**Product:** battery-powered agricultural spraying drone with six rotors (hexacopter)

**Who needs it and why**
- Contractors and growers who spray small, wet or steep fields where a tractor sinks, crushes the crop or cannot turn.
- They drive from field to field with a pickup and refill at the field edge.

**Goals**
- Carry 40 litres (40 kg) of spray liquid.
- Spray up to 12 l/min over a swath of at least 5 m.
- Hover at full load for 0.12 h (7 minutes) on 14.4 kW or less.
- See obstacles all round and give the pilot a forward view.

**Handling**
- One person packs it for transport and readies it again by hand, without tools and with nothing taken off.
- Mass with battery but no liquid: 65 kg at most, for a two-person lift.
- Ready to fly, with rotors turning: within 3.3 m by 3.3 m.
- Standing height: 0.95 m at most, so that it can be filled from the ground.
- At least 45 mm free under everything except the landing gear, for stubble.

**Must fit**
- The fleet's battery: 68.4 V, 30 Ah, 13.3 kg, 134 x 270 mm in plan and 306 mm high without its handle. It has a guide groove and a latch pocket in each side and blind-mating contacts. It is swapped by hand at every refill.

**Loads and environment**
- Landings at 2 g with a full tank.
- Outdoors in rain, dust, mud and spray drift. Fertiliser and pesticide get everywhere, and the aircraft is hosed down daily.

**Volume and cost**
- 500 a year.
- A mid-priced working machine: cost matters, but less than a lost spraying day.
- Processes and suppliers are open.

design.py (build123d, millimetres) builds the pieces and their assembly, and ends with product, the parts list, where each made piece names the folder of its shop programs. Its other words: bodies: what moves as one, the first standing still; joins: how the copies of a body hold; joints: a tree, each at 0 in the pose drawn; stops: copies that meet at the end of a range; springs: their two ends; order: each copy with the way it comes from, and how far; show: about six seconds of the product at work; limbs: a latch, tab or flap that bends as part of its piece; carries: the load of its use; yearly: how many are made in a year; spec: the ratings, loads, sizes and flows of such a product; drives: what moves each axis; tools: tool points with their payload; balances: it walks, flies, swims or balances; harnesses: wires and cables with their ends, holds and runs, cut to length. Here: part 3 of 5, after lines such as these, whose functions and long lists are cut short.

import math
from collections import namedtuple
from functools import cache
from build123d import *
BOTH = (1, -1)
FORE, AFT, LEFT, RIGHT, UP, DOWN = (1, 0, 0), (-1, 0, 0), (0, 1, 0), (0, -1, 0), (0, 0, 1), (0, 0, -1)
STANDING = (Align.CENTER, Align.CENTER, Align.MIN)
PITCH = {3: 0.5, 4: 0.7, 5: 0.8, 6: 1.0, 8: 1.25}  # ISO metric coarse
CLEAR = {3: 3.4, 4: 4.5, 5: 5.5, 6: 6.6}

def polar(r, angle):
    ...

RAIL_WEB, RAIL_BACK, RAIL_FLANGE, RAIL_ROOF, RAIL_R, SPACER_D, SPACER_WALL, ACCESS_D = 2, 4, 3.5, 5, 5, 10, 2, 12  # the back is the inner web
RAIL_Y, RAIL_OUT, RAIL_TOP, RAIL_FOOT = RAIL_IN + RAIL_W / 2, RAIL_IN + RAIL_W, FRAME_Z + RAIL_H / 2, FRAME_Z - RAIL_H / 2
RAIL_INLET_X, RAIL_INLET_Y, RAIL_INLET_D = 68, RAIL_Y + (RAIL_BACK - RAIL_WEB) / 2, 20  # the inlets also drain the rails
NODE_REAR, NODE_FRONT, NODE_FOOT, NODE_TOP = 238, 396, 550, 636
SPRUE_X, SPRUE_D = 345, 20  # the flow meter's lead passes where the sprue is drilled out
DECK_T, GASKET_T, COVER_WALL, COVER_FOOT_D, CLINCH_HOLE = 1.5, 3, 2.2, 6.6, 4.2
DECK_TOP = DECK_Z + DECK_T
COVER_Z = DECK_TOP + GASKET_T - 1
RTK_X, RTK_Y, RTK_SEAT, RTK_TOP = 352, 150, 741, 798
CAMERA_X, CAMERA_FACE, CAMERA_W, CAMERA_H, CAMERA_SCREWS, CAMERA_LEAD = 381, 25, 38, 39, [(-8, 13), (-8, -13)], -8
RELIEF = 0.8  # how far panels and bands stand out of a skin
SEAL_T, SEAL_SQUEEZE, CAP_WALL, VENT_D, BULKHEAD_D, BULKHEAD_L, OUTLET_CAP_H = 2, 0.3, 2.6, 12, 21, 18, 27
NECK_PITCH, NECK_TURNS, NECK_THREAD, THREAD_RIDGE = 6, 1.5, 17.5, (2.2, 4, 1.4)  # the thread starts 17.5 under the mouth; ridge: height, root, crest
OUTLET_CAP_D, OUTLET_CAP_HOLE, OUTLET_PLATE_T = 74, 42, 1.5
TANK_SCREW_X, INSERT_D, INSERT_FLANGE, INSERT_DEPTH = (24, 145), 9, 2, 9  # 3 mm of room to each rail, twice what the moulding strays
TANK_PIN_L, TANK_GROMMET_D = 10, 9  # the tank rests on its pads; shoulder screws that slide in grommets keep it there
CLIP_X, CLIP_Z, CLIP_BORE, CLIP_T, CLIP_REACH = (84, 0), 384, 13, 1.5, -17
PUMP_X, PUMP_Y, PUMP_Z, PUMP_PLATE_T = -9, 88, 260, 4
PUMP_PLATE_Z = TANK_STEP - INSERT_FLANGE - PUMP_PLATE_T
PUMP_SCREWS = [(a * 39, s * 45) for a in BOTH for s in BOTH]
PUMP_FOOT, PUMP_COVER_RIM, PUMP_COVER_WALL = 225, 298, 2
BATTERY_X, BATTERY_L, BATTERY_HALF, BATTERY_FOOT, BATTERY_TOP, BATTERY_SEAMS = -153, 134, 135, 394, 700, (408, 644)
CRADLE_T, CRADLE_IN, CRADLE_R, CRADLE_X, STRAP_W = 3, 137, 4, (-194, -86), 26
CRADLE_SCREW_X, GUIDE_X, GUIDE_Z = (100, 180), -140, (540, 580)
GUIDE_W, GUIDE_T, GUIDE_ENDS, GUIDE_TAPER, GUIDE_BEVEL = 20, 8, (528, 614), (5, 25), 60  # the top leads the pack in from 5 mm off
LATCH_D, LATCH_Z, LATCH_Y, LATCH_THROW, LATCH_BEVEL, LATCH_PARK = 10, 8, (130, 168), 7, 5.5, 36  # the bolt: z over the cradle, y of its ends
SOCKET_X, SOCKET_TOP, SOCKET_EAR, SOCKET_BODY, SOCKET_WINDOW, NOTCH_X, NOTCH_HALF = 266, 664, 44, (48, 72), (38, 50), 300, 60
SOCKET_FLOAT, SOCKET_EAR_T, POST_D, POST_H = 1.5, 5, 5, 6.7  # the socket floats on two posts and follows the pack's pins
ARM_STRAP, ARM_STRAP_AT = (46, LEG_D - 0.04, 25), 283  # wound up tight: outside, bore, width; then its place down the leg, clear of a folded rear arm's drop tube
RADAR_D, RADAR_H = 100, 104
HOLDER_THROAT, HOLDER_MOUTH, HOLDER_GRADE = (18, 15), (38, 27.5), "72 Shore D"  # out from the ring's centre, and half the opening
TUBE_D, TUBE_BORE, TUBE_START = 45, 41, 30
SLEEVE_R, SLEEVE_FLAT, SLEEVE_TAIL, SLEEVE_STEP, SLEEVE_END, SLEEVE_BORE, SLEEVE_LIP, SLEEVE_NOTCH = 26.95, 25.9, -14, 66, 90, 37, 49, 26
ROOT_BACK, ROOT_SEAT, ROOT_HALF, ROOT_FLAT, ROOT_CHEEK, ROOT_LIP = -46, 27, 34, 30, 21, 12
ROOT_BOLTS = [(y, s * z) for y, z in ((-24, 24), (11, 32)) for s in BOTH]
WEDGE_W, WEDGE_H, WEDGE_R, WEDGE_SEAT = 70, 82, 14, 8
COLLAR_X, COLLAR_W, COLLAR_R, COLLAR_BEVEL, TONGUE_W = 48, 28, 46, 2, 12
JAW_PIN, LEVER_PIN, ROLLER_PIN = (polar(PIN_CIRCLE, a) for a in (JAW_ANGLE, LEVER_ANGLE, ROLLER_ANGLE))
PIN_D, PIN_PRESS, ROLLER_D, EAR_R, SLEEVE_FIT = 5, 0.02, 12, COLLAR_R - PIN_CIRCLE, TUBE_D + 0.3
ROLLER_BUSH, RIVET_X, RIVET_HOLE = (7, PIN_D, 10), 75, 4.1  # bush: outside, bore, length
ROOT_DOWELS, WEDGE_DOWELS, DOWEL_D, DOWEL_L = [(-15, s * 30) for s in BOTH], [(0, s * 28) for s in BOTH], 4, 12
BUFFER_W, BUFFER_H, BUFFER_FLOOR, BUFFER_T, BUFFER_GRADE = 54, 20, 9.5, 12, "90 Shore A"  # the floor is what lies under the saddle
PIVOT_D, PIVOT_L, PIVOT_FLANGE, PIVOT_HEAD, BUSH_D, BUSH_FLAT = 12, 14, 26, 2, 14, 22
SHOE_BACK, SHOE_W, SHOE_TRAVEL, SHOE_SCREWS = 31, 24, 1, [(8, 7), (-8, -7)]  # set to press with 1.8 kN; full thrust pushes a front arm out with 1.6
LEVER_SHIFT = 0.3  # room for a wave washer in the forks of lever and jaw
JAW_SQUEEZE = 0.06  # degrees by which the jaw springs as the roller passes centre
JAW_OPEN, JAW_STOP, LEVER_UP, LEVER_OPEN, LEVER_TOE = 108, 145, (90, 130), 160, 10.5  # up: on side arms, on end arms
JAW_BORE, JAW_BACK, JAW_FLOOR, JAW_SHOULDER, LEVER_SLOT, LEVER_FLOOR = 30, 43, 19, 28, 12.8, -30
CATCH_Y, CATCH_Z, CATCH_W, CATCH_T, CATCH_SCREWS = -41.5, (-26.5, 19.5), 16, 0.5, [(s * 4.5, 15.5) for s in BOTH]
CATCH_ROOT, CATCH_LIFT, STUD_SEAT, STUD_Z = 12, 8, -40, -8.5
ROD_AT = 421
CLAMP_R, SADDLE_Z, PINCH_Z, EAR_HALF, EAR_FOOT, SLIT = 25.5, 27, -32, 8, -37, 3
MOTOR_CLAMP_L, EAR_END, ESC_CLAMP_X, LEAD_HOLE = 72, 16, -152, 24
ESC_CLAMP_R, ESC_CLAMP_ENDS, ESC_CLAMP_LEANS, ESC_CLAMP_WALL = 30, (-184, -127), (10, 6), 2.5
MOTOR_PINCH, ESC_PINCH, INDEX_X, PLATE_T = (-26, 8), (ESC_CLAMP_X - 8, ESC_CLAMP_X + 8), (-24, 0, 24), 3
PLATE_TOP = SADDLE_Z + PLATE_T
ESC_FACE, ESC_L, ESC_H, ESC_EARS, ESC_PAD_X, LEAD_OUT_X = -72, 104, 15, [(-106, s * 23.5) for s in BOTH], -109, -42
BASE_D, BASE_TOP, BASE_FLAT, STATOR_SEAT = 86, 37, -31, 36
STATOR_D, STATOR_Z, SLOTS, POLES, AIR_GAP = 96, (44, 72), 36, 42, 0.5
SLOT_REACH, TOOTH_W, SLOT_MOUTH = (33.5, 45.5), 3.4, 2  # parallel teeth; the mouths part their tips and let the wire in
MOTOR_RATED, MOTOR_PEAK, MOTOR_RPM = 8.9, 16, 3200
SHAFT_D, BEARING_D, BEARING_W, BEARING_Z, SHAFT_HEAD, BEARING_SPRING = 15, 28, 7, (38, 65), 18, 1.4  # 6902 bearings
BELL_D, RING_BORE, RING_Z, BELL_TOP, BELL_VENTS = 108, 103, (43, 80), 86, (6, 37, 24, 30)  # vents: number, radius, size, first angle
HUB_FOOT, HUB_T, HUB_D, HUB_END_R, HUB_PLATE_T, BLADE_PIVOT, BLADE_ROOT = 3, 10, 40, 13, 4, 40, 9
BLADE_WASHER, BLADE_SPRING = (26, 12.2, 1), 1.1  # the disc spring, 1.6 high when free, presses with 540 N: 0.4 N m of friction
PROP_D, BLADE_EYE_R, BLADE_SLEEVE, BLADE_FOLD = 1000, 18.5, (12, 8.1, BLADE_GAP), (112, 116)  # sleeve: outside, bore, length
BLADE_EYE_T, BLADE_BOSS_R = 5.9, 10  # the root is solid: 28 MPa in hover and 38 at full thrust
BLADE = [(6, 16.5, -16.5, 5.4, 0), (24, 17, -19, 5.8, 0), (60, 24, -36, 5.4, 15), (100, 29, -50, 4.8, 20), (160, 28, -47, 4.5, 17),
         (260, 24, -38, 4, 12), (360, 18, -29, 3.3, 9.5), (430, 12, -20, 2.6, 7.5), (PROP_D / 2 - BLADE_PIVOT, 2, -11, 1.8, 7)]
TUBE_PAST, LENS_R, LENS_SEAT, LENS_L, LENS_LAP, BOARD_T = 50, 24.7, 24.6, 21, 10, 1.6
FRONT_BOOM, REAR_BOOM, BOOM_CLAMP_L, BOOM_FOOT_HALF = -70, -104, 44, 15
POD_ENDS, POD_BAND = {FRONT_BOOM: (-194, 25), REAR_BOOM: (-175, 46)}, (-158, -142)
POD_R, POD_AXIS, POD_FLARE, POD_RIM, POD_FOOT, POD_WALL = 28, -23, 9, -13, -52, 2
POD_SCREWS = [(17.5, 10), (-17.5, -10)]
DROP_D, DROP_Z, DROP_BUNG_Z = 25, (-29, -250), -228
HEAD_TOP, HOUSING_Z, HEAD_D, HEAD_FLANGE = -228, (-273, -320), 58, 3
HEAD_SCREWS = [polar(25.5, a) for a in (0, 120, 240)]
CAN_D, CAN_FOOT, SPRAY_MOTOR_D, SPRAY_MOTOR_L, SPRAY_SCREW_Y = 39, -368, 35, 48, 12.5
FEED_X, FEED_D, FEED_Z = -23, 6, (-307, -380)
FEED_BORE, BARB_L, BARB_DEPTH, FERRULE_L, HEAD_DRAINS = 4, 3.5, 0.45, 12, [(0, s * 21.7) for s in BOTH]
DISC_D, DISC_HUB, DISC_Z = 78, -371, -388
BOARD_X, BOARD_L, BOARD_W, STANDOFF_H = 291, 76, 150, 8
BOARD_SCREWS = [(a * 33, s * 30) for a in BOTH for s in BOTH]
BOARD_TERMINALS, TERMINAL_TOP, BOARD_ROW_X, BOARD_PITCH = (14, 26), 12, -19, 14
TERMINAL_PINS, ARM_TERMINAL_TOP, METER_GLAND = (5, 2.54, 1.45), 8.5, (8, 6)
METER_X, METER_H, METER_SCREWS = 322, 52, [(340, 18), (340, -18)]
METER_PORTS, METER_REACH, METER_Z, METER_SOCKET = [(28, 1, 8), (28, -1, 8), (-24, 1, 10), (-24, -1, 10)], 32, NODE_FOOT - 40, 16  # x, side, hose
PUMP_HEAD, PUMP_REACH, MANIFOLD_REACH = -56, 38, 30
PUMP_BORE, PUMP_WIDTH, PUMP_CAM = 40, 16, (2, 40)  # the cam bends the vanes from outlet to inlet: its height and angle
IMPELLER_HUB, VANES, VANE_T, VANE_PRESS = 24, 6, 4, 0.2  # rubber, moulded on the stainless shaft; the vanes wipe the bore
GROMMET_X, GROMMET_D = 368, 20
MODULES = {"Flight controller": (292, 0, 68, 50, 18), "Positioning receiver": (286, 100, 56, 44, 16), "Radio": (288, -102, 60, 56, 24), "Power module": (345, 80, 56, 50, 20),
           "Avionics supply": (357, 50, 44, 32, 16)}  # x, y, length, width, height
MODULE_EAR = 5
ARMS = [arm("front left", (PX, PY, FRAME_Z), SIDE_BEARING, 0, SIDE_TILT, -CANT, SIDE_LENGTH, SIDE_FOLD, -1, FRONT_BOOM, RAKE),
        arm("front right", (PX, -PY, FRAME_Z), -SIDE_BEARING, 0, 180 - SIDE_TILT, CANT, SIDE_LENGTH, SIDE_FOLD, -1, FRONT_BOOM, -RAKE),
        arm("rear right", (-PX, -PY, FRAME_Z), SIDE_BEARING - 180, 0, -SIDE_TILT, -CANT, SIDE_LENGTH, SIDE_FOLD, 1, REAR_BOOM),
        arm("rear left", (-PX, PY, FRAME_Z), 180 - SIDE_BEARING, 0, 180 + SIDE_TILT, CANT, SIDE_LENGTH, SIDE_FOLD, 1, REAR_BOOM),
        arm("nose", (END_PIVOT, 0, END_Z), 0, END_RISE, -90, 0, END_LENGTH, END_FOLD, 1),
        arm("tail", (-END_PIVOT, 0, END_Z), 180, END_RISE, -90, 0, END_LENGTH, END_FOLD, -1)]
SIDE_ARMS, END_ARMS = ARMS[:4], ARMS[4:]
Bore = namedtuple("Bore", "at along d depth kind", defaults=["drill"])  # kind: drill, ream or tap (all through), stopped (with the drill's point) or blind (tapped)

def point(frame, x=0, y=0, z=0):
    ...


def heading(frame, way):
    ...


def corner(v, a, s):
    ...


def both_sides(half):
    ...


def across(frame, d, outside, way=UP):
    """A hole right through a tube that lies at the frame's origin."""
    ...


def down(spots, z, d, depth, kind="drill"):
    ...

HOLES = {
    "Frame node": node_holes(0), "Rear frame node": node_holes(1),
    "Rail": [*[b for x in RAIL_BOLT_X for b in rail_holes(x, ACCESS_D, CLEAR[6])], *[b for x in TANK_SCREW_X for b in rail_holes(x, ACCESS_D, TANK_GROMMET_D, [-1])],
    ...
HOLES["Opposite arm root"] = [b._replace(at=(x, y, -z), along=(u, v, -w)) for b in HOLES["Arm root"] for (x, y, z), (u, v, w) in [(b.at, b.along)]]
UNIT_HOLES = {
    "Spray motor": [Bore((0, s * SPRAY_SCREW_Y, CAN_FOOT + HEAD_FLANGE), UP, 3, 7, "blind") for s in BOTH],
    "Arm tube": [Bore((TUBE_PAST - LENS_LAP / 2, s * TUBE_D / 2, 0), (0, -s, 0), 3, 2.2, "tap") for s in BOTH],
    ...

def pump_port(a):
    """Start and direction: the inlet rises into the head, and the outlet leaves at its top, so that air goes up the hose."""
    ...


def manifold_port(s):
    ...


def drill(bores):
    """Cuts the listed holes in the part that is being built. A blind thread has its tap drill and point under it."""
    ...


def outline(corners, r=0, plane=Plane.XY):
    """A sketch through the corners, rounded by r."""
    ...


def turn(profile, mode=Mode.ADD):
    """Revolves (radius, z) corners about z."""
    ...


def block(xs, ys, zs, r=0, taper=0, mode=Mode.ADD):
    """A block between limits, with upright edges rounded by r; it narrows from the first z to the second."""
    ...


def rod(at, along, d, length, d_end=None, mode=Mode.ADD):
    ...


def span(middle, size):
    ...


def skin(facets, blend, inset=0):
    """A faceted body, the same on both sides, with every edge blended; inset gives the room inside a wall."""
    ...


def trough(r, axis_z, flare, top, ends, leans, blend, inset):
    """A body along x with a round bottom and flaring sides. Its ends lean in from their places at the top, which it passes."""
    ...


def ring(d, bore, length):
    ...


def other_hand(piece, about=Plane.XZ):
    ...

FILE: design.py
def aerofoil(x, lead, trail, thick, pitch):
    """A cambered section at x, with its leading edge toward +y."""
    chord, slope = lead - trail, math.tan(math.radians(pitch))
    shape = [(0, 0), (0.04, 0.42), (0.14, 0.82), (0.32, 1), (0.55, 0.86), (0.78, 0.54), (0.92, 0.32), (1, 0.2)]  # share of the chord, of the thickness
    if not pitch:  # at the root it fills out to a flat bar
        shape = [(c, bar) for (c, _), bar in zip(shape, (0, 0.66, 0.95, 1, 1, 0.98, 0.82, 0.45))]
    camber = 0.055 * chord * min(pitch / 10, 1)
    with BuildSketch(Plane.YZ.offset(x)) as section:
        with BuildLine():
            sides = [[Vector(lead - c * chord, (lead - c * chord) * slope + 4 * camber * c * (1 - c) + s * t * thick / 2) for c, t in shape] for s in BOTH]
            for spots in sides:
                add(Edge.make_spline(spots, parameters=list(range(len(shape)))))
            Line(sides[0][-1], sides[1][-1])
        make_face()
    return section.sketch


@cache
def blade_wing():
    with BuildPart() as wing:
        for stations in (BLADE[:2], BLADE[1:]):  # root, wing
            loft([aerofoil(*station) for station in stations])
    return wing.part


@cache
def blade_eye():
    with BuildPart() as eye:
        lower, upper = ([(0, s * BLADE_ROOT / 2), (BLADE_BOSS_R - 0.8, s * BLADE_ROOT / 2), (BLADE_BOSS_R, s * BLADE_EYE_T / 2), (BLADE_EYE_R - 0.15, s * BLADE_EYE_T / 2)] for s in BOTH[::-1])
        turn([*lower, (BLADE_EYE_R, 0.3), *reversed(upper)])
        for s in BOTH:  # flat for the gate, which packs the solid root
            split(bisect_by=Plane((0.3 - BLADE_EYE_R, 0, 0.3), z_dir=(1, 0, -0.012 * s)))
    return eye.part


@cache
def make_propeller_blade_ccw():
    with BuildPart() as blade:
        add(blade_wing())
        add(blade_eye())
        Cylinder(BLADE_SLEEVE[0] / 2 + 0.1, BLADE_ROOT, mode=Mode.SUBTRACT)
    return blade.part


@cache
def make_propeller_blade_cw():
    return other_hand(make_propeller_blade_ccw())


@cache
def make_blade_sleeve():
    return ring(*BLADE_SLEEVE)  # the bolt clamps hub, sleeve and plate with 10 kN, and the blade pulls on it in double shear with 2.9 kN


@cache
def make_lamp_board():
    with BuildPart() as board:
        Cylinder(TUBE_D / 2 - 0.3, BOARD_T, align=STANDING)
    return board.part


@cache
def make_lamp_lens(drilled=True):
    fit = TUBE_D / 2 + 0.03
    with BuildPart() as lens:
        turn([(fit + 0.12, -LENS_LAP), (LENS_R, -LENS_LAP), (LENS_R - 0.3, 3.5), (23, 6), (22, LENS_L - 6), (17, LENS_L), (0, LENS_L),
              (0, LENS_L - 2), (16, LENS_L - 2), (20, LENS_L - 7), (21, BOARD_T), (fit, BOARD_T)])
        fillet(lens.edges().filter_by(GeomType.CIRCLE).filter_by_position(Axis.Z, LENS_L - 8, LENS_L), 3)
        with BuildPart(mode=Mode.PRIVATE) as rib:
            block((21.5, LENS_R - 0.5), span(0, 2.4), (3, LENS_L - 8), taper=1.5)
        with PolarLocations(0, 10):
            add(rib.part)
        if drilled:
            drill(HOLES["Lamp lens"])
    return lens.part


# Spray boom


@cache
def pod_body(boom, inset):
    ends, band = ([x - boom for x in xs] for xs in (POD_ENDS[boom], POD_BAND))
    swell = [((0, BOOM_FOOT_HALF + 4, POD_FOOT), 90, -25), ((0, 25, POD_FOOT), 90, -1), *(((a * (BOOM_CLAMP_L / 2 + 4), 0, POD_FOOT), 90 - 90 * a, -40) for a in BOTH),
             ((0, 0, POD_FOOT), 0, -90), ((0, 0, POD_RIM - 4), 0, 90)]
    with BuildPart() as body:
        add(trough(POD_R, POD_AXIS, POD_FLARE, POD_RIM, ends, (5, 5), 12, inset))
        add(skin(swell, 5, inset))  # round the boom clamp's foot
        if inset:
            rod((ends[0] - 10, 0, 0), FORE, 2 * CLAMP_R + 4.4, ends[1] - ends[0] + 20)
            rod((ESC_CLAMP_ENDS[0] + 4 - boom, 0, 0), FORE, 2 * ESC_CLAMP_R + 1, 20)
            rod((0, 0, POD_FOOT + 3), DOWN, DROP_D + 2.4, 13, DROP_D + 0.4)
        else:
            add(trough(POD_R + RELIEF, POD_AXIS, POD_FLARE, POD_RIM, band, (2, 2), 2, 0))
            rod((0, 0, POD_FOOT + 1), DOWN, DROP_D + 7, 11, DROP_D + 4.5)
    return body.part


def pod(boom):
    with BuildPart() as shell:
        add(pod_body(boom, 0))
        split(bisect_by=Plane.XY.offset(POD_RIM), keep=Keep.BOTTOM)
        add(pod_body(boom, POD_WALL), mode=Mode.SUBTRACT)
        drill(down(POD_SCREWS, POD_FOOT + POD_WALL, CLEAR[3], POD_WALL))
    return shell.part


@cache
def make_front_pod():
    return pod(FRONT_BOOM)


@cache
def make_rear_pod():
    return pod(REAR_BOOM)


@cache
def make_drop_tube():
    return ring(DROP_D, DROP_D - 2, DROP_Z[0] - DROP_Z[1])


@cache
def make_head_cap():
    fit, foot = DROP_D / 2 + 0.03, HOUSING_Z[0]
    with BuildPart() as cap:
        turn([(fit + 0.22, HEAD_TOP), (15.2, HEAD_TOP), (16.4, DROP_Z[1]), (22.4, foot + HEAD_FLANGE), (HEAD_D / 2 - 0.05, foot + HEAD_FLANGE), (HEAD_D / 2, foot),
              (20.5, foot), (14, DROP_Z[1] - 2.5), (11.4, DROP_Z[1] - 1.5), (11.3, DROP_Z[1]), (fit, DROP_Z[1])])
        drill(down(HEAD_SCREWS, foot + HEAD_FLANGE, CLEAR[3], HEAD_FLANGE))
    return cap.part


def housing_section():
    with BuildSketch() as section:
        Circle(25.5)
        with PolarLocations(26, 12, 15):
            RectangleRounded(5, 2.4, 1)
        with Locations((FEED_X, 0)):
            Circle(6.4)
        Circle(23.8, mode=Mode.SUBTRACT)
        with Locations((FEED_X, 0)):  # way for the hose
            Circle(4.8, mode=Mode.SUBTRACT)
        with Locations(*HEAD_SCREWS):
            Circle(3.2)
    return section.sketch


@cache
def make_head_housing():
    with BuildPart() as housing:
        extrude(Plane.XY.offset(HOUSING_Z[1]) * housing_section(), HOUSING_Z[0] - HOUSING_Z[1])
        drill(HOLES["Head housing"])
    return housing.part


def can_profile():
    """Outside from the closed end, then the bore from its mouth."""
    top, bore = HOUSING_Z[1], SPRAY_MOTOR_D / 2 + 0.1
    return ([(CAN_D / 2 - 1, CAN_FOOT), (CAN_D / 2, CAN_FOOT + 1), (CAN_D / 2, top - HEAD_FLANGE), (HEAD_D / 2, top - HEAD_FLANGE), (HEAD_D / 2, top)],
            [(bore + 0.5, top), (bore, top - 0.5), (bore, CAN_FOOT + HEAD_FLANGE), (7, CAN_FOOT + HEAD_FLANGE), (7, CAN_FOOT)])


@cache
def make_motor_can():
    outside, inside = can_profile()
    with BuildPart() as can:
        turn(outside + inside)
        drill(HOLES["Motor can"])
    return can.part


def barb_profile():
    """Three barbs, from the pipe's upper end down."""
    return [spot for k in range(3) for spot in ((FEED_D / 2 - BARB_DEPTH, -k * BARB_L), (FEED_D / 2, 1 - (k + 1) * BARB_L), (FEED_D / 2, BARB_DEPTH - (k + 1) * BARB_L))]


@cache
def make_feed_pipe():
    foot = FEED_Z[1] - FEED_Z[0]
    with BuildPart() as pipe:
        turn([(FEED_BORE / 2, 0), *barb_profile(), (FEED_D / 2, foot), (FEED_BORE / 2, foot)])
    return pipe.part

@cache
def make_spray_disc():
    rim, deck = DISC_D / 2, DISC_Z + 2.2
    with BuildPart() as disc:
        turn([(0, DISC_HUB), (13, DISC_HUB), (17, deck), (rim - 0.05, deck), (rim, DISC_Z), (15.4, DISC_Z), (11.4, DISC_HUB - 2.2), (5.4, DISC_HUB - 2.2), (5, DISC_Z), (0, DISC_Z)])
        with BuildPart(mode=Mode.PRIVATE) as vane:
            block((28, rim - 1), span(0, 1.5), (deck - 0.5, deck + 3), taper=2)
        with PolarLocations(0, 18):
            add(vane.part)
        with BuildSketch(Plane.XY.offset(DISC_Z)):  # D bore for the shaft's flat
            Circle(2.7)
            split(bisect_by=Plane.YZ.offset(2.2), keep=Keep.BOTTOM)
        extrude(amount=DISC_HUB - DISC_Z, taper=0.6, mode=Mode.SUBTRACT)
    return disc.part


@cache
def make_distribution_board():
    with BuildPart() as board:
        block(span(0, BOARD_L), span(0, BOARD_W), (0, 2), 4)
        drill(down(BOARD_SCREWS, 2, 3.2, 2))
        rows, pitch, d = TERMINAL_PINS
        with Locations(*both_sides([BOARD_TERMINALS])), GridLocations(pitch, pitch, rows, rows):
            Cylinder(d / 2, 2, align=STANDING, mode=Mode.SUBTRACT)
    return board.part


# Standard parts

CAP_HEAD = {3: (5.5, 2.5), 4: (7, 3), 5: (8.5, 4), 6: (10, 5), 8: (13, 6)}  # ISO 4762: head, key
BUTTON_HEAD = {3: (5.7, 2), 4: (7.6, 2.5), 5: (9.5, 3), 6: (10.5, 4), 8: (14, 5)}  # ISO 7380: head, key
LOCK_NUT = {4: (7, 3.2, 5), 5: (8, 4.7, 6.2), 8: (13, 6.8, 9.2)}  # M4 ISO 10511, M5 and M8 ISO 7040: flats, hexagon, height


def hexagon(flats, z, height, mode=Mode.ADD):
    with BuildSketch(Plane.XY.offset(z)) as section:
        RegularPolygon(flats / 2, 6, major_radius=False)
    extrude(section.sketch, height, mode=mode)


@cache
def screw(name):
    """The socket screw that this piece is bought as."""
    standard, size = PIECES[name]["bought"].split(" M")
    d, length = map(int, size.split("x"))
    head, key = (CAP_HEAD if standard == "ISO4762" else BUTTON_HEAD)[d]
    r, tip = head / 2, min(0.12 * d, 0.6)
    crown = [(r, 0.9 * d), (0.9 * r, d)] if standard == "ISO4762" else [(r, 0.08 * d), (0.9 * r, 0.22 * d), (0.48 * r, 0.54 * d)]
    with BuildPart() as part:
        turn([(0, -length), (d / 2 - tip, -length), (d / 2, tip - length), (d / 2, 0), (r, 0), *crown, (0, crown[-1][1])])
        hexagon(key, crown[-1][1], -0.55 * crown[-1][1], Mode.SUBTRACT)
    return part.part


@cache
def nut(d, flats, hexagon_h, height):
    with BuildPart() as part:
        hexagon(flats, 0, hexagon_h)
        if height > hexagon_h:
            rod((0, 0, hexagon_h), UP, 0.94 * flats, height - hexagon_h, 0.8 * flats)
        rod((0, 0, 0), UP, d, height, mode=Mode.SUBTRACT)
    return part.part


@cache
def turned(*profile):
    with BuildPart() as part:
        turn(profile)
    return part.part


def make_dowel_pin(d=PIN_D, length=COLLAR_W):
    return turned((0, 0), (0.4 * d, 0), (d / 2, d / 10), (d / 2, length - d / 10), (0.4 * d, length), (0, length))


def make_hinge_bush():
    return turned((PIVOT_D / 2, 1), (10, 1), (10, 0), (BUSH_D / 2, 0), (BUSH_D / 2, -6), (PIVOT_D / 2, -6))


def make_blade_spring():
    return turned((12.5, 0), (12.5, 0.7), (6.1, BLADE_SPRING), (6.1, BLADE_SPRING - 0.7))


@cache
def make_bearing_spring():
    wave, turns = (BEARING_SPRING - 0.3) / 2, [math.radians(10 * k) for k in range(36)]
    rims = [Edge.make_spline([(r * math.cos(a), r * math.sin(a), wave + wave * math.cos(3 * a)) for a in turns], periodic=True) for r in (11.5, 13.8)]
    with BuildPart() as washer:
        extrude(Face.make_surface_from_curves(*rims), 0.3, dir=UP)
    return washer.part


def make_arm_rivet():
    back = (TUBE_BORE - SLEEVE_LIP) / 2 - 0.25
    return turned((0, 1.5), (2.5, 1.3), (4.2, 0.6), (4.2, 0), (2, 0), (2, back), (2.9, back), (2.9, back - 2), (2.1, back - 4), (0, back - 4))


def make_rail_plug():
    r = ACCESS_D / 2 + 0.2
    return turned((0, 1.5), (7.75, 1.2), (7.75, 0), (r, 0), (r, -RAIL_WEB), (r - 1, -6), (r - 2.5, -6), (r - 2.5, 0), (0, 0))


@cache
def make_tank_screw():
    with BuildPart() as part:
        turn([(0, -9.5), (2, -9.5), (2.5, -9), (2.5, 0), (3, 0), (3, TANK_PIN_L), (5, TANK_PIN_L), (5, TANK_PIN_L + 4.5), (0, TANK_PIN_L + 4.5)])
        hexagon(3, TANK_PIN_L + 4.5, -2.4, Mode.SUBTRACT)
    return part.part


def make_tank_grommet():
    r = TANK_GROMMET_D / 2
    return turned((3, 2), (r + 2, 2), (r + 2, 0), (r, 0), (r, -RAIL_BACK), (r + 2, -RAIL_BACK), (r + 1, -RAIL_BACK - 2), (3, -RAIL_BACK - 2))


@cache
def make_shoe_set_screw():
    with BuildPart() as part:
        turn([(0, -12), (3.4, -12), (4, -11.4), (4, 0), (0, 0)])
        hexagon(4, 0, -4.7, Mode.SUBTRACT)
    return part.part


def make_hose_ferrule():
    r = FEED_D / 2
    return turned((r, 0), (4.6, 0), (4.6, FERRULE_L), (4.1, FERRULE_L), (4.1, 0.8), (r, 0.8))


def make_deck_nut():
    return turned((1.5, 1.5), (3.15, 1.5), (3.15, 0), (CLINCH_HOLE / 2, 0), (CLINCH_HOLE / 2, -0.9), (1.5, -0.9))


@cache
def make_board_standoff():
    with BuildPart() as part:
        hexagon(5.5, 0, STANDOFF_H)
        rod((0, 0, 0), DOWN, 3, 6)
        rod((0, 0, STANDOFF_H), DOWN, 3, 6, mode=Mode.SUBTRACT)
    return part.part


def make_deck_grommet():
    return turned((7.5, 2), (12.5, 2), (12.5, 0), (GROMMET_D / 2, 0), (GROMMET_D / 2, -DECK_T), (12.5, -DECK_T), (12.5, -DECK_T - 2), (7.5, -DECK_T - 2))


def make_rail_grommet():
    r = RAIL_INLET_D / 2
    return turned((r - 1.5, 1.5), (r + 0.5, 1.5), (r + 0.5, 0), (r, 0), (r, -RAIL_FLANGE), (r + 2, -RAIL_FLANGE), (r + 2, -RAIL_FLANGE - 1.5), (r - 1.5, -RAIL_FLANGE - 1.5))


@cache
def make_arm_strap():
    with BuildPart() as strap:  # wound up on its leg, with the buckle outside
        add(ring(*ARM_STRAP))
        block((ARM_STRAP[0] / 2 - 2, ARM_STRAP[0] / 2 + 5), span(0, 30), (0, ARM_STRAP[2]))
    return strap.part


@cache
def make_hose_clip():
    with BuildPart() as clip:
        block((CLIP_REACH, 7), span(0, 12), (0, 2 * CLIP_T))
        for d, mode in ((CLIP_BORE + 2 * CLIP_T, Mode.ADD), (CLIP_BORE, Mode.SUBTRACT)):
            rod((CLIP_REACH, -6, CLIP_BORE / 2 + CLIP_T), LEFT, d, 12, mode=mode)
        drill(down([(0, 0)], 2 * CLIP_T, CLEAR[5], 2 * CLIP_T))
    return clip.part


def make_tank_insert():
    foot = -INSERT_DEPTH - 3
    return turned((0, foot), (INSERT_D / 2, foot), (INSERT_D / 2, 0), (9, 0), (7, INSERT_FLANGE), (2.5, INSERT_FLANGE), (2.5, -INSERT_DEPTH), (0, -INSERT_DEPTH))


def make_cap_vent():
    return turned((2, 6), (13, 6), (15, 4), (15, 0), (VENT_D / 2, 0), (VENT_D / 2, -CAP_WALL), (VENT_D / 2 + 0.8, -CAP_WALL), (VENT_D / 2 - 1, -7), (2, -7))


# Bought units


@cache
def make_arm_tube(number):
    """A carbon tube, ordered cut and drilled; its holes set the motor's cant and the boom's rake."""
    a = ARMS[number]
    holes = [Bore((ESC_CLAMP_X, 0, 0), UP, LEAD_HOLE, TUBE_D), across(a.tip.inverse() * a.hinge * Pos(RIVET_X, 0, 0), RIVET_HOLE, TUBE_D + 1)]
    holes += [across(Pos(x, 0, 0), 3.2, TUBE_D + 1, LEFT) for x in INDEX_X] + UNIT_HOLES["Arm tube"]
    if a.boom:
        boom = a.tip.inverse() * a.boom
        holes += [across(boom, 3.2, TUBE_D + 1, LEFT), Bore(boom.position, heading(boom, DOWN), 26, TUBE_D)]
    if a in ARMS[:2]:
        holes.append(Bore((ROD_AT - a.length, 0, 0), DOWN, 10, TUBE_D))
    with BuildPart() as tube:
        add(Plane.YZ.offset(TUBE_START - a.length) * ring(TUBE_D, TUBE_BORE, a.length - TUBE_START + TUBE_PAST))
        drill(holes)
    return tube.part


def stator_slots():
    half = math.pi / SLOTS
    flank = [(x, x * math.tan(half) - TOOTH_W / 2 / math.cos(half)) for x in reversed(SLOT_REACH)]
    with BuildSketch() as slots:
        with PolarLocations(0, SLOTS):
            Polygon(*both_sides(flank), align=None)
    return slots.sketch


@cache
def make_motor_stator():
    with BuildPart() as stator:
        with BuildSketch(Plane.XY.offset(STATOR_Z[0])):
            Circle(STATOR_D / 2)
            Circle(STATOR_SEAT / 2, mode=Mode.SUBTRACT)
            with PolarLocations(25, 12):
                Circle(4.8, mode=Mode.SUBTRACT)
            add(stator_slots(), mode=Mode.SUBTRACT)
            with PolarLocations(STATOR_D / 2, SLOTS):
                Rectangle(8, SLOT_MOUTH, mode=Mode.SUBTRACT)
        extrude(amount=STATOR_Z[1] - STATOR_Z[0])
    return stator.part


@cache
def make_motor_winding():
    with BuildPart() as winding:
        extrude(Plane.XY.offset(STATOR_Z[0]) * stator_slots(), STATOR_Z[1] - STATOR_Z[0])
        for z, s in zip(STATOR_Z, (-1, 1)):  # end turns
            turn([(33, z), (46, z), (44.5, z + 4 * s), (34.5, z + 4 * s)])
        block((LEAD_OUT_X, -36), span(0, 18), (PLATE_TOP + 1.5, STATOR_Z[0] - 3))  # lead-out
    return winding.part


@cache
def make_motor_rotor():
    with BuildPart() as rotor:
        add(Pos(0, 0, RING_Z[0]) * ring(BELL_D, RING_BORE, RING_Z[1] - RING_Z[0]))
        with BuildSketch(Plane.XY.offset(STATOR_Z[0])):  # magnets
            with PolarLocations(STATOR_D / 2 + AIR_GAP + 2, POLES):
                Rectangle(4, 6)
        extrude(amount=STATOR_Z[1] - STATOR_Z[0])
    return rotor.part


@cache
def make_speed_controller():
    with BuildPart() as unit:
        block((ESC_FACE - ESC_L, ESC_FACE), span(0, 38), (PLATE_TOP, PLATE_TOP + ESC_H), 4)
        block(span(ESC_EARS[0][0], 24), span(0, 56), (PLATE_TOP, PLATE_TOP + 2), 4)
        drill(down(ESC_EARS, PLATE_TOP + 2, CLEAR[3], 2))
    return unit.part


@cache
def make_heat_pad():
    with BuildPart() as pad:  # leads the controller's heat into the finned cover
        block(span(0, 70), span(0, 30), (0, 1.5))
    return pad.part


@cache
def make_spray_motor():
    foot = CAN_FOOT + HEAD_FLANGE
    with BuildPart() as motor:
        rod((0, 0, foot), UP, SPRAY_MOTOR_D, SPRAY_MOTOR_L)
        drill([Bore((0, 0, foot), UP, 8.06, 24), *UNIT_HOLES["Spray motor"]])
    return motor.part


@cache
def make_spray_motor_shaft():
    with BuildPart() as shaft:
        rod((0, 0, DISC_HUB), UP, 8, CAN_FOOT + HEAD_FLANGE + 23.9 - DISC_HUB)
        rod((0, 0, DISC_HUB), DOWN, 5, DISC_HUB - DISC_Z + 8)
        block((2, 5), span(0, 8), (DISC_Z - 8, DISC_HUB), mode=Mode.SUBTRACT)
    return shaft.part


@cache
def make_rod_antenna():
    with BuildPart() as antenna:
        turn([(0, -184), (3, -184), (4.2, -181), (5, -84), (6, -82), (6, -40), (9, -20), (0, -20)])
        rod((-5, 0, 0), FORE, TUBE_D + 3, 10)
        rod((-15, 0, 0), FORE, TUBE_D, 30, mode=Mode.SUBTRACT)
    return antenna.part


def make_positioning_antenna():
    high = RTK_TOP - RTK_SEAT
    return turned((0, -10), (5, -10), (5, 0), (18, 0), (16, high - 3), (13, high), (0, high))


def make_camera_lens():
    return turned((0, 0), (6, 0), (6, 1), (3, 2), (0, 2))


@cache
def make_camera():
    with BuildPart() as camera:
        block((-15, CAMERA_FACE), span(0, CAMERA_W), (-CAMERA_H, 0), 3)
        rod((CAMERA_FACE, 0, -20), FORE, 22, 2, 19)
        drill(UNIT_HOLES["Camera"])
    return camera.part


@cache
def make_radar():
    with BuildPart() as radar:
        turn([(0, 0), (RADAR_D / 2 + 1.5, 0), (RADAR_D / 2 + 1.5, -9), (RADAR_D / 2, -10), (RADAR_D / 2 - 2, -RADAR_H), (0, -RADAR_H)])
        fillet(radar.edges().sort_by(Axis.Z)[0], 10)
        drill(UNIT_HOLES["Radar"])
    return radar.part


@cache
def module(name):
    _, _, length, width, height = MODULES[name]
    with BuildPart() as case:
        block(span(0, length), span(0, width), (0, height), 4)
        chamfer(case.edges().group_by(Axis.Z)[-1], 1.5)
        block(span(0, length + 4 * MODULE_EAR), span(0, 10), (0, 2), 3)
        drill(down([(a * (length / 2 + MODULE_EAR), 0) for a in BOTH], 2, CLEAR[3], 2))
    return case.part


@cache
def make_flow_meter():
    z = METER_Z - NODE_FOOT
    with BuildPart() as meter:
        block(span(0, 84), span(0, 48), (-METER_H, 0), 6)
        for x, s, d in METER_PORTS:
            rod((x, 0, z), (0, s, 0), d + 6, METER_REACH)
            drill([Bore((x, s * METER_REACH, z), (0, -s, 0), bore, depth) for bore, depth in ((d, METER_SOCKET), (6, METER_REACH))])
        rod((-36, 0, z), FORE, 14, 72, mode=Mode.SUBTRACT)
        rod((SPRUE_X - METER_X, 0, 0), UP, *METER_GLAND)
        drill(UNIT_HOLES["Flow meter"])
    return meter.part


def make_meter_plug():
    r = METER_PORTS[2][2] / 2 + 0.02
    return turned((0, -METER_SOCKET), (r - 1, -METER_SOCKET), (r, 1 - METER_SOCKET), (r, 4), (r + 2, 4), (r + 2, 14), (0, 14))


@cache
def make_pump(hand=1):
    top = PUMP_PLATE_Z - PUMP_Z
    with BuildPart() as pump:
        add(Rot(-90, 0, 0) * turned((0, -80), (24, -80), (28, -76), (28, -30), (24, -26), (24, -18), (30, -14), (30, 66), (26, 72), (0, 72)))
        for s in BOTH:
            block(span(0, 90), span(s * PUMP_SCREWS[0][1], 16), (top - 4, top), 3)
            block(span(0, 50), span(s * PUMP_SCREWS[0][1], 16), (0, top))
            block(span(0, 24), span(s * PUMP_SCREWS[0][1], 16), (PUMP_FOOT - PUMP_Z, 0))
        for start, way in map(pump_port, BOTH):
            for d, mode in ((14, Mode.ADD), (8, Mode.SUBTRACT)):
                rod(start + (0, PUMP_HEAD, 0), corner(way, hand, 1), d, PUMP_REACH, mode=mode)
        with BuildSketch(Plane.XZ.offset(-72)):  # cooling flutes
            with PolarLocations(27, 16):
                Rectangle(8, 3)
        extrude(amount=16, mode=Mode.SUBTRACT)
        with BuildSketch(Plane.XZ.offset(-PUMP_HEAD)):  # chamber and cam
            Circle(PUMP_BORE / 2)
            with Locations(corner(-Vector(polar(*PUMP_CAM)), hand, 1)):
                Circle(PUMP_BORE / 2, mode=Mode.INTERSECT)
        extrude(amount=PUMP_WIDTH / 2, both=True, mode=Mode.SUBTRACT)
        rod((0, PUMP_HEAD, 0), LEFT, 10.06, 100, mode=Mode.SUBTRACT)
        drill(down(PUMP_SCREWS, top, CLEAR[4], 4) + UNIT_HOLES["Pump"])
    return pump.part


@cache
def make_pump_impeller():
    with BuildPart() as impeller:
        rod((0, PUMP_HEAD - 7.9, 0), LEFT, 10, 107.8)
        with BuildSketch(Plane.XZ.offset(-PUMP_HEAD)):
            Circle(IMPELLER_HUB / 2)
            with PolarLocations(PUMP_BORE / 4 + VANE_PRESS, VANES):
                SlotOverall(PUMP_BORE / 2, VANE_T)
        extrude(amount=PUMP_WIDTH / 2, both=True)
    return impeller.part


@cache
def make_outlet_manifold():
    with BuildPart() as manifold:
        extrude(outline(both_sides([(-24, 4), (-16, 20), (16, 20), (24, 12)]), plane=Plane.XY.offset(-2)), 26, dir=DOWN)
        chamfer(manifold.edges().group_by(Axis.Z)[0], 3)
        rod((0, 0, 0), DOWN, OUTLET_CAP_HOLE - 1, 2)
        rod((0, 0, 0), UP, BULKHEAD_D, BULKHEAD_L)
        rod((0, 0, -16), FORE, 12, 50)  # drain tap
        rod((48, 0, -16), FORE, 16, 14)
        for s in BOTH:
            rod((0, 0, -16), manifold_port(s), 13, MANIFOLD_REACH)
        for s in BOTH:
            rod((0, 0, -16), manifold_port(s), 8, MANIFOLD_REACH, mode=Mode.SUBTRACT)
        rod((0, 0, -22), UP, 14, 22 + BULKHEAD_L, mode=Mode.SUBTRACT)
    return manifold.part


@cache
def make_outlet_strainer():
    with BuildPart() as strainer:  # with the float on top
        turn([(BULKHEAD_D / 2, 0), (19, 0), (19, 36), (4, 40), (4, 72), (14, 76), (14, 102), (4, 106), (4, 116), (0, 116), (0, 33), (16, 33), (16, 12), (BULKHEAD_D / 2, 12)])
        with Locations((0, 0, 22)), PolarLocations(18, 12):
            Box(8, 4, 18, mode=Mode.SUBTRACT)
    return strainer.part


@cache
def make_battery():
    with BuildPart() as pack:
        block(span(BATTERY_X, BATTERY_L), span(0, 2 * BATTERY_HALF), (BATTERY_FOOT, BATTERY_TOP), 10)
        chamfer(pack.edges().group_by(Axis.Z)[0], 3)
        chamfer(pack.edges().group_by(Axis.Z)[-1], 7)
        block((-SOCKET_X - 20, BATTERY_X), span(0, 84), (SOCKET_TOP + SOCKET_FLOAT, BATTERY_TOP - 4), 6)  # plug
        for s in BOTH:
            add(Pos(-SOCKET_X, s * 14, SOCKET_TOP) * turned((0, -20), (2, -20), (4, -16), (4, 3), (0, 3)))
            block(span(BATTERY_X, 84), span(s * BATTERY_HALF, 8), (BATTERY_TOP - 52, BATTERY_TOP - 16), mode=Mode.SUBTRACT)
            block(span(GUIDE_X, GUIDE_W + 1), span(s * CRADLE_IN, 2 * GUIDE_T + 1), (BATTERY_FOOT, GUIDE_ENDS[1] + 3), mode=Mode.SUBTRACT)
            block(span(GUIDE_X, 30), span(s * CRADLE_IN, 2 * GUIDE_T + 1), span(RAIL_TOP + CRADLE_T + LATCH_Z, LATCH_D + 2), mode=Mode.SUBTRACT)  # pocket for the latch
            for x in (-48, -32, -16, 44):  # flutes of the case
                block(span(BATTERY_X + x, 5), span(s * BATTERY_HALF, 3), BATTERY_SEAMS, mode=Mode.SUBTRACT)
        for z in BATTERY_SEAMS:
            with BuildSketch(Plane((BATTERY_X, 0, z))):
                Rectangle(BATTERY_L + 2, 2 * BATTERY_HALF + 2)
                RectangleRounded(BATTERY_L - 2, 2 * BATTERY_HALF - 2, 9, mode=Mode.SUBTRACT)
            extrude(amount=0.8, both=True, mode=Mode.SUBTRACT)
        with BuildSketch(Plane.YZ.offset(BATTERY_X)):  # handle
            with Locations((0, BATTERY_TOP)):
                RectangleRounded(160, 68, 18)
                RectangleRounded(132, 44, 8, mode=Mode.SUBTRACT)
        extrude(amount=13, both=True)
    return pack.part


@cache
def make_battery_socket():
    ears = DECK_TOP + SOCKET_EAR_T
    with BuildPart() as socket:
        block(span(0, 16), span(0, 2 * SOCKET_EAR + 13), (DECK_TOP, ears), 3)
        block(span(0, 16), span(0, SOCKET_BODY[1] + 2 * SOCKET_FLOAT), (DECK_TOP, COVER_Z), mode=Mode.SUBTRACT)
        block(*(span(0, size) for size in SOCKET_BODY), (COVER_Z, SOCKET_TOP), 5)
        block(*(span(0, size - 2 * SOCKET_FLOAT) for size in SOCKET_WINDOW), (NODE_TOP - 16, COVER_Z), 3)
        for s in BOTH:
            add(Pos(0, s * 14, SOCKET_TOP) * turned((0, -22), (4.05, -22), (4.05, -3), (6, 0), (0, 0)), mode=Mode.SUBTRACT)
        drill(down([(0, s * SOCKET_EAR) for s in BOTH], ears, POST_D + 2 * SOCKET_FLOAT, SOCKET_EAR_T))
    return socket.part


# Pieces

AL, SHEET_AL, NYLON, BLACK, DARK = "aluminium 6061-T6", "aluminium 5052-H32", "PA6-GF30", "#26262a paint", "#242427 plastic"
ANODISED = "#26262a anodised"


def threads(bores):
    return [{"male": False, "d": b.d, "pitch": PITCH[b.d], "from": tuple(Vector(b.at)), "to": tuple(Vector(b.at) + Vector(b.along) * b.depth)} for b in bores if b.kind in ("tap", "blind")]


def thread(male, d, pitch, start, end):
    return {"male": male, "d": d, "pitch": pitch, "from": tuple(start), "to": tuple(end)}


def made(material, finish, *names):
    return {n: {"folder": n.lower().replace(" ", "_"), "material": material, "finish": finish, "threads": threads(HOLES.get(n, []))} for n in names}


def standard(size, *names):
    return {n: {"bought": size, "material": "stainless steel 304", "finish": "stainless steel"} for n in names}


def unit(name, material, finish, grams, *threaded, **more):
    return {"bought": name, "material": material, "finish": finish, "grams": grams, "threads": list(threaded), **more}


MOTOR_KIT = f"frameless brushless outrunner motor 9628, 36N42P, 60 KV, {MOTOR_RATED} N m, 2800 W, sensorless"
SPRAY_MOTOR = "sealed brushless motor 35 x 48 with driver and CAN, 24 to 80 V, 70 W, 15000 rpm"
PUMP = "flexible-impeller pump with brushless motor, driver and CAN, 24 to 80 V, 100 W, 8 l/min, 3 bar, ports to either hand"
PACK = "lithium battery pack 18S, 68.4 V, 30 Ah, with protection board, thermistor, fuse and switch"
OUTLET = "G1/2 bulkhead outlet with two ports, drain tap and reed level switch"
PIECES = {
    **made("aluminium A356", BLACK, "Frame node", "Rear frame node"),
    **made(AL, BLACK, "Leg socket", "Leg bracket"),
    **made(AL, ANODISED, "Rail", "Skid", "Brace", "Cross brace", "Arm root", "Opposite arm root", "Root wedge", "Arm sleeve", "Clamp jaw", "Jaw shoe", "Lock lever", "Motor clamp",
           "Motor plate", "Motor base", "Motor bell", "Propeller hub", "Hub plate", "Boom clamp", "Drop tube", "Pump plate", "Latch housing"),
    **made(AL, "aluminium", "Head housing", "Motor can", "Bearing spacer", "Rail spacer"),
    **made(SHEET_AL, ANODISED, "Nose deck", "Tail deck", "Battery cradle", "Name plate"),
    **made("aluminium A380", "#36363a paint", "Controller cover"),
    **made("stainless steel 304", "stainless steel", "Feed pipe"),
    **made("stainless steel 316", "stainless steel", "Outlet plate"),
    **made("stainless steel 303", "stainless steel", "Lock roller", "Motor shaft", "Pivot pin", "Blade sleeve", "Battery latch", "Socket post"),
    **made("stainless spring steel 301", "stainless steel", "Safety catch", "Latch spring"),
    **made("ASA", DARK, "Nose cover", "Nose shell", "Tail cover", "Belly cover", "Pump cover", "Front pod", "Rear pod"),
    **made(NYLON, DARK, "Brace clamp", "Brace clamp back", "Radar hub", "Controller clamp", "Head cap", "Propeller blade CCW", "Propeller blade CW", "Spray disc"),
    **made("PP", DARK, "Filler cap", "Outlet cap"),
    **made("HDPE", "#bebebc plastic", "Tank"),
    **made("TPU", DARK, "Arm holder"),
    **made("acetal (POM)", DARK, "Battery guide"),
    **made("PC", "clear", "Lamp lens"),
    **made("rubber EPDM", "black rubber", "Side arm bung", "End arm bung", "Boom bung", "Supply bung", "Pump bung", "Feed bung", "Hose bung", "Lead bung", "Rail cap",
           "Tank pad", "Filler seal", "Outlet seal", "Manifold seal"),
    **made("rubber PU", "black rubber", "Arm buffer"),
    **made("foam", "black rubber", "Nose gasket", "Tail gasket", "Socket gasket", "Node gasket"),  # closed-cell EPDM sponge
    **made("FR4", "green plastic", "Distribution board", "Lamp board"),
    # Screws that have no lock nut come with a nylon locking patch; these names give only their sizes
    **standard("ISO4762 M6x16", "Rail screw"),
    **standard("ISO4762 M6x25", "Root screw", "Wedge screw"),
    **standard("ISO4762 M6x20", "End root screw"),
    **standard("ISO4026 M8x12", "Shoe set screw"),
    **standard("ISO7380 M3x16", "Shoe screw"),
    **standard("ISO4762 M4x6", "Catch stud"),
    **standard("ISO7380 M8x35", "Blade bolt"),
    **standard("ISO7040 M8", "Blade nut"),
    **standard("ISO7380 M6x12", "Shaft screw"),
    **standard("ISO7380 M5x40", "Leg screw"),
    **standard("ISO7380 M5x45", "Bracket screw"),
    **standard("ISO7380 M4x35", "Holder screw"),
    **standard("ISO7380 M4x25", "Latch screw"),
    **standard("ISO7380 M5x10", "Plate screw"),
    **standard("ISO4762 M5x14", "Motor screw"),
    **standard("ISO4762 M4x40", "Tee screw", "Boom pinch screw"),
    **standard("ISO4762 M4x35", "Hub screw"),
    **standard("ISO4762 M4x30", "Brace screw", "Boom screw"),
    **standard("ISO4762 M4x16", "Pinch screw", "Latch handle"),
    **standard("ISO7380 M4x8", "Deck screw", "Belly screw", "Cradle screw", "Pump screw"),
    **standard("ISO7380 M4x10", "Meter screw"),
    **standard("ISO7380 M3x10", "Guide screw", "Socket screw"),
    **standard("ISO7380 M3x8", "Cover screw", "Pod screw", "Head screw", "Camera screw", "Pivot screw"),
    **standard("ISO4762 M4x20", "Collar screw"),
    **standard("ISO4762 M3x12", "Controller screw"),
    **standard("ISO4762 M3x5", "Short controller screw"),
    **standard("ISO7380 M3x6", "Board screw", "Module screw", "Catch screw"),
    **standard("ISO7380 M3x5", "Index screw", "Lens screw"),
    **standard("CLINCH M3", "Deck nut"),
    **standard("ISO7040 M5", "Leg nut", "Disc nut"),
    **standard("ISO10511 M4", "Tee nut", "Collar nut"),
    **standard("ISO4035 M10x0.75", "Antenna nut"),
    **standard("ISO2338 5x28", "Jaw pin", "Lever pin", "Roller pin"),
    **standard("ISO2338 6x16", "Rail dowel"),
    **standard("ISO2338 4x12", "Root dowel"),
    **standard("DIN137 M5", "Lever wave washer", "Jaw wave washer"),
    "Bearing outer ring": {"bought": "BEARING 6902"}, "Bearing inner ring": {"bought": "BEARING 6902"},
    "Shaft washer": unit("large washer ISO 7093 M6, 6.4 x 18 x 1.6", "stainless steel 304", "stainless steel", 2.8),
    "Blade washer": unit("ptfe thrust washer 12.2 x 26 x 1, glass-filled", "ptfe", "white plastic", 0.9),
    "Blade shim": unit("stainless shim washer 12.2 x 26 x 1", "stainless spring steel 301", "stainless steel", 3.3),
    "Blade spring": unit("stainless disc spring DIN 2093 C, 25 x 12.2 x 0.7, 600 N", "stainless spring steel 301", "stainless steel", 2.05, flexible=True),
    "Bearing spring": unit("wave spring washer for bearing 6001, 27.6 x 23 x 0.3, 40 N", "spring steel", "bright steel", 0.43, flexible=True),
    "Roller bush": unit("wrapped composite bush 5 x 7 x 10", "mild steel strip with sintered bronze and PTFE lining", "tin-plated steel", 1.4),
    "Arm rivet": unit("closed-end stainless blind rivet 4 x 8, dome, grip 2.5 to 4.5", "stainless steel 304", "stainless steel", 1.3, set=True),
    "Rail plug": unit("rubber blanking plug for a 12 mm hole", "rubber EPDM", "black rubber", 0.8),
    "Tank screw": unit("stainless shoulder screw 6 x 10, M5, ISO 7379", "stainless steel 304", "stainless steel", 5.9, thread(True, 5, 0.8, (0, 0, 0), (0, 0, -9.5))),
    "Tank grommet": unit("rubber mounting grommet for a 9 mm hole, 9 x 6, 4 mm panel", "rubber EPDM", "black rubber", 0.7, flexible=True),
    "Hose ferrule": unit("stainless crimp ferrule for 8 mm hose", "stainless steel 304", "stainless steel", 1),
    "Hinge bush": unit("flanged composite bush 12 x 14 x 7, flange 20", "mild steel strip with sintered bronze and PTFE lining", "tin-plated steel", 3.35),
    "Heat pad": unit("silicone thermal gap pad 70 x 30 x 1.5, 5 W/m K, adhesive on one side", "silicone", "grey rubber", 9),
    "Board standoff": unit("brass board pillar M3 x 8 with 6 mm stud", "brass", "nickel", 1.7, thread(True, 3, 0.5, (0, 0, 0), (0, 0, -6)), thread(False, 3, 0.5, (0, 0, STANDOFF_H), (0, 0, STANDOFF_H - 6))),
    "Deck grommet": unit("rubber grommet for a 20 mm hole, 20 x 15, 1.5 mm panel", "rubber", "black rubber", 1.9, flexible=True),
    "Rail grommet": unit("rubber edge ring 20 x 17 for a 3.5 mm wall", "rubber", "black rubber", 1.5, flexible=True),
    "Hose clip": unit("nylon loop clamp 13 mm, M5", "PA6", DARK, 2),
    "Arm strap": unit("polypropylene webbing strap 25 x 1.5 x 750 with stainless cam buckle and sewn loop", "PP", DARK, 35),
    "Tank insert": unit("closed spin-weld tank boss with M5 insert, HDPE", "HDPE", "white plastic", 4, thread(False, 5, 0.8, (0, 0, INSERT_FLANGE), (0, 0, -INSERT_DEPTH))),
    "Cap vent": unit("push-in rubber tank breather valve, 12 mm", "rubber EPDM", "black rubber", 5),
    **{f"{a.name.capitalize()} arm tube": unit(f"carbon fibre tube 45 x 41 x 782, drilled for the {a.name} arm", "carbon fibre", "#1c1c1e plastic", 323, *threads(UNIT_HOLES["Arm tube"])) for a in SIDE_ARMS},
    "Short arm tube": unit("carbon fibre tube 45 x 41 x 494, drilled", "carbon fibre", "#1c1c1e plastic", 205, *threads(UNIT_HOLES["Arm tube"])),
    "Motor stator": unit(MOTOR_KIT, "electrical steel", "dark grey paint", 510),
    "Motor winding": unit(MOTOR_KIT, "copper", "copper", 250),
    "Motor rotor": unit(MOTOR_KIT, "steel", "blackened steel", 370),
    "Speed controller": unit("potted field-oriented speed controller, 18S, 60 A, 150 A peak, opto-isolated PWM input, 12 V lamp output", "epoxy", DARK, 135),
    "Spray motor": unit(SPRAY_MOTOR, "aluminium", BLACK, 125, *threads(UNIT_HOLES["Spray motor"])),
    "Spray motor shaft": unit(SPRAY_MOTOR, "stainless steel 304", "stainless steel", 15, thread(True, 5, 0.8, (0, 0, DISC_Z + 2), (0, 0, DISC_Z - 8))),
    **{name: unit(PUMP, "PA6-GF30", DARK, 480, *threads(UNIT_HOLES["Pump"])) for name in ("Pump", "Right pump")},
    "Pump impeller": unit(PUMP, "rubber EPDM", "black rubber", 80),
    "Outlet manifold": unit(OUTLET, "PP", DARK, 45, thread(True, BULKHEAD_D, 1.814, (0, 0, 0), (0, 0, BULKHEAD_L))),
    "Outlet strainer": unit("suction strainer G1/2 with magnetic float", "PP", DARK, 30, thread(False, BULKHEAD_D, 1.814, (0, 0, 0), (0, 0, 12))),
    "Flow meter": unit("turbine flow meter 12 V with CAN, two latching solenoid outlet valves, push-in ports, IP67", "PP", DARK, 150, *threads(UNIT_HOLES["Flow meter"])),
    "Meter plug": unit("push-in blanking plug 10 mm, 10 bar", "PP", DARK, 2),
    "Battery": unit(PACK, "aluminium", "#a9a9ab paint", 13300),
    "Battery socket": unit("blind-mate battery socket with screw clamps, 100 V, 300 A, 500 A for 30 s", "PA6-GF30 V0", DARK, 150),
    "Flight controller": unit("flight controller with two inertial sensors, barometer, PWM outputs and two supply inputs, 12 V 3 W", "aluminium", "#3c3c40 paint", 90),
    "Positioning receiver": unit("two-antenna RTK receiver, 12 V 2 W", "aluminium", BLACK, 55),
    "Radio": unit("radio link for control and video, 2.4 GHz, outside antennas, 12 V 8 W", "aluminium", BLACK, 110),
    "Power module": unit("DC converter 24 to 90 V in, 12 V 3 A out, with current limit", "aluminium", BLACK, 85),
    "Avionics supply": unit("DC converter 24 to 90 V in, 12 V 2.5 A out, with current limit", "aluminium", BLACK, 45),
    "Positioning antenna": unit("helical RTK antenna, M10 stud with SMA", "ASA", DARK, 40, thread(True, 10, 0.75, (0, 0, 0), (0, 0, -10))),
    "Rod antenna": unit("2.4 GHz rod antenna with 45 mm band clip", "TPU", DARK, 25),
    "Camera": unit("forward camera 120 deg, 12 V 2 W, IP67", "aluminium", BLACK, 58, *threads(UNIT_HOLES["Camera"])),
    "Camera lens": unit("forward camera 120 deg, 12 V 2 W, IP67", "glass", "chrome", 2),
    "Radar": unit("360 deg millimetre-wave radar, 12 V 10 W, CAN, IP67", "ASA", "#3a3a3e plastic", 520, *threads(UNIT_HOLES["Radar"])),
}
PIECES["Arm holder"]["hardness"] = HOLDER_GRADE
PIECES["Arm buffer"]["hardness"] = BUFFER_GRADE


# Assembly: each copy gets its place, its body and its step in one go

PLACES, BODIES = {name: [] for name in PIECES}, {"frame": []}
ORDER, JOINS, JOINTS, STOPS, DRIVES, LIMBS, SPRINGS = [], [], [], [], [], [], []
COPY = {}  # (arm or end, piece) -> copy
HOME, NODES = Location(), ("Frame node", "Rear frame node")


def new(name, place, body="frame"):
    PLACES[name].append(place)
    copy = f"{name}-{len(PLACES[name])}"
    BODIES.setdefault(body, []).append(copy)
    return copy


def step(steps, copies, frame, way, travel):
    steps.append({"put": copies, "from": tuple(heading(frame, way)), "travel": travel})


def screw_on(steps, cap, mouth, travel):
    steps.append({"put": [cap], "path": [tuple(heading(mouth, UP) * length) for length in (4 * NECK_PITCH, travel)], "lead": NECK_PITCH, "at": tuple(mouth.position)})


def put(steps, name, place, way=UP, travel=60, body="frame", join=None):
    """Puts one copy in from its own direction way, joined to the copy and in the manner that join names."""
    copy = new(name, place, body)
    step(steps, [copy], place, way, travel)
    if join:
        JOINS.append([copy, *join])
    return copy


def fasten(steps, name, frame, spots, out=UP, travel=20, body="frame"):
    """Puts in screws or nuts that bear at the spots and face out."""
    copies = [new(name, frame * Plane(Vector(spot), z_dir=Vector(out)).location, body) for spot in spots]
    step(steps, copies, frame, out, travel)
    return copies


def group(steps, name):
    steps.append({"group": name, "steps": []})
    return steps[-1]["steps"]


def level(spots, z):
    return [(x, y, z) for x, y in spots]


def hinge(name, on, frame, at, axis, **more):
    JOINTS.append({"name": name, "type": "hinge", "on": on, "moves": name, "at": tuple(point(frame, *at)), "axis": tuple(heading(frame, axis)), **more})
    return JOINTS[-1]


def stop(joint, at, *between):
    STOPS.append({"joint": joint, "at": at, "between": list(between)})


def unlocked(a):
    return {f"{a.name} catch": CATCH_LIFT, f"{a.name} lever": LEVER_UP[a in END_ARMS], f"{a.name} jaw": JAW_OPEN}


def stowed(a, rear=180):
    """How a side arm's folded propeller is turned out of the way before the front arms fold."""
    return {f"{a.name} rotor": (20 if a in ARMS[:2] else rear) * math.copysign(1, a.base.position.Y)}


def dowels(steps, frame, spots, way):
    fasten(steps, "Root dowel", frame, [(-way[0] * DOWEL_L / 2, y, z) for y, z in spots], way)

def fit_lock(steps, a):
    """The root with its jaw, lever and safety catch."""
    jaw_body, lever_body, catch = (f"{a.name} {part}" for part in ("jaw", "lever", "catch"))
    root = COPY[a.name, "root"] = put(steps, "Arm root" if heading(a.lock, UP).dot(heading(a.hinge, UP)) > 0 else "Opposite arm root", a.hinge)
    along = lambda x, pin: a.lock * Pos(x, *pin) * Rot(0, 90, 0)
    jaw = put(steps, "Clamp jaw", a.lock, LEFT, 50, jaw_body)
    COPY[a.name, "shoe"] = put(steps, "Jaw shoe", a.lock, FORE, 140, jaw_body)
    fasten(steps, "Shoe set screw", a.lock, [(0, JAW_BACK, 0)], LEFT, body=jaw_body)
    fasten(steps, "Shoe screw", a.lock, [(x, JAW_BACK, z) for x, z in SHOE_SCREWS], LEFT, body=jaw_body)
    drag = put(steps, "Jaw wave washer", along(TONGUE_W / 2, JAW_PIN), FORE, 20)
    put(steps, "Jaw pin", along(-COLLAR_W / 2, JAW_PIN), UP, 32, jaw_body, (jaw, "press"))
    bench = group(steps, lever_body)
    roller = put(bench, "Lock roller", along(LEVER_SHIFT, ROLLER_PIN), body=lever_body)  # it turns freely on its pin
    put(bench, "Roller bush", along(LEVER_SHIFT - ROLLER_BUSH[2] / 2, ROLLER_PIN), UP, 20, lever_body, (roller, "press"))
    lever = put(bench, "Lock lever", a.lock, body=lever_body)
    put(bench, "Roller pin", along(-COLLAR_W / 2, ROLLER_PIN), UP, 32, lever_body, (lever, "press"))
    step(steps, ["@" + lever_body], a.lock, (0, -0.2, 1), 50)
    washer = put(steps, "Lever wave washer", along(TONGUE_W / 2, LEVER_PIN), AFT, 20, jaw_body)
    put(steps, "Lever pin", along(-COLLAR_W / 2, LEVER_PIN), UP, 32, lever_body, (lever, "press"))
    fasten(steps, "Catch stud", a.lock, [(0, STUD_SEAT, STUD_Z)], RIGHT)
    seat = a.lock * Plane.XZ.offset(-CATCH_Y).location
    leaf = put(steps, "Safety catch", seat, UP, 30, lever_body)
    fasten(steps, "Catch screw", seat, level(CATCH_SCREWS, CATCH_T), UP, 30, lever_body)
    LIMBS.append({"name": catch, "of": leaf, "box": [[-CATCH_W, CATCH_Z[0] - 1, -1], [CATCH_W, CATCH_ROOT, 1 + CATCH_T]],
                  "at": tuple(point(seat, 0, CATCH_ROOT)), "axis": tuple(heading(seat, AFT)), "range": [0, CATCH_LIFT]})
    hinge(jaw_body, "frame", a.lock, (0, *JAW_PIN), AFT, range=[-JAW_SQUEEZE, JAW_STOP], after={catch: CATCH_LIFT, lever_body: LEVER_UP[0]}, holds_by=[drag, jaw])
    hinge(lever_body, jaw_body, a.lock, (0, *LEVER_PIN), AFT, range=[0, LEVER_OPEN], after={catch: CATCH_LIFT, jaw_body: -JAW_SQUEEZE}, holds_by=[washer, lever])
    if a in END_ARMS:
        back = a.hinge * Pos(ROOT_BACK, 0, 0)
        dowels(steps, back, ROOT_DOWELS, AFT)
        wedge = put(steps, "Root wedge", back, AFT)
        fasten(steps, "End root screw", back, [(-WEDGE_SEAT, y, z) for y, z in ROOT_BOLTS], AFT, 50)
        edge = back * Plane((0, WEDGE_W / 2 - BUFFER_T, 0), x_dir=UP, z_dir=LEFT).location
        COPY[a.name, "buffer"] = put(steps, "Arm buffer", edge, UP, 30, join=(wedge, "glue"))
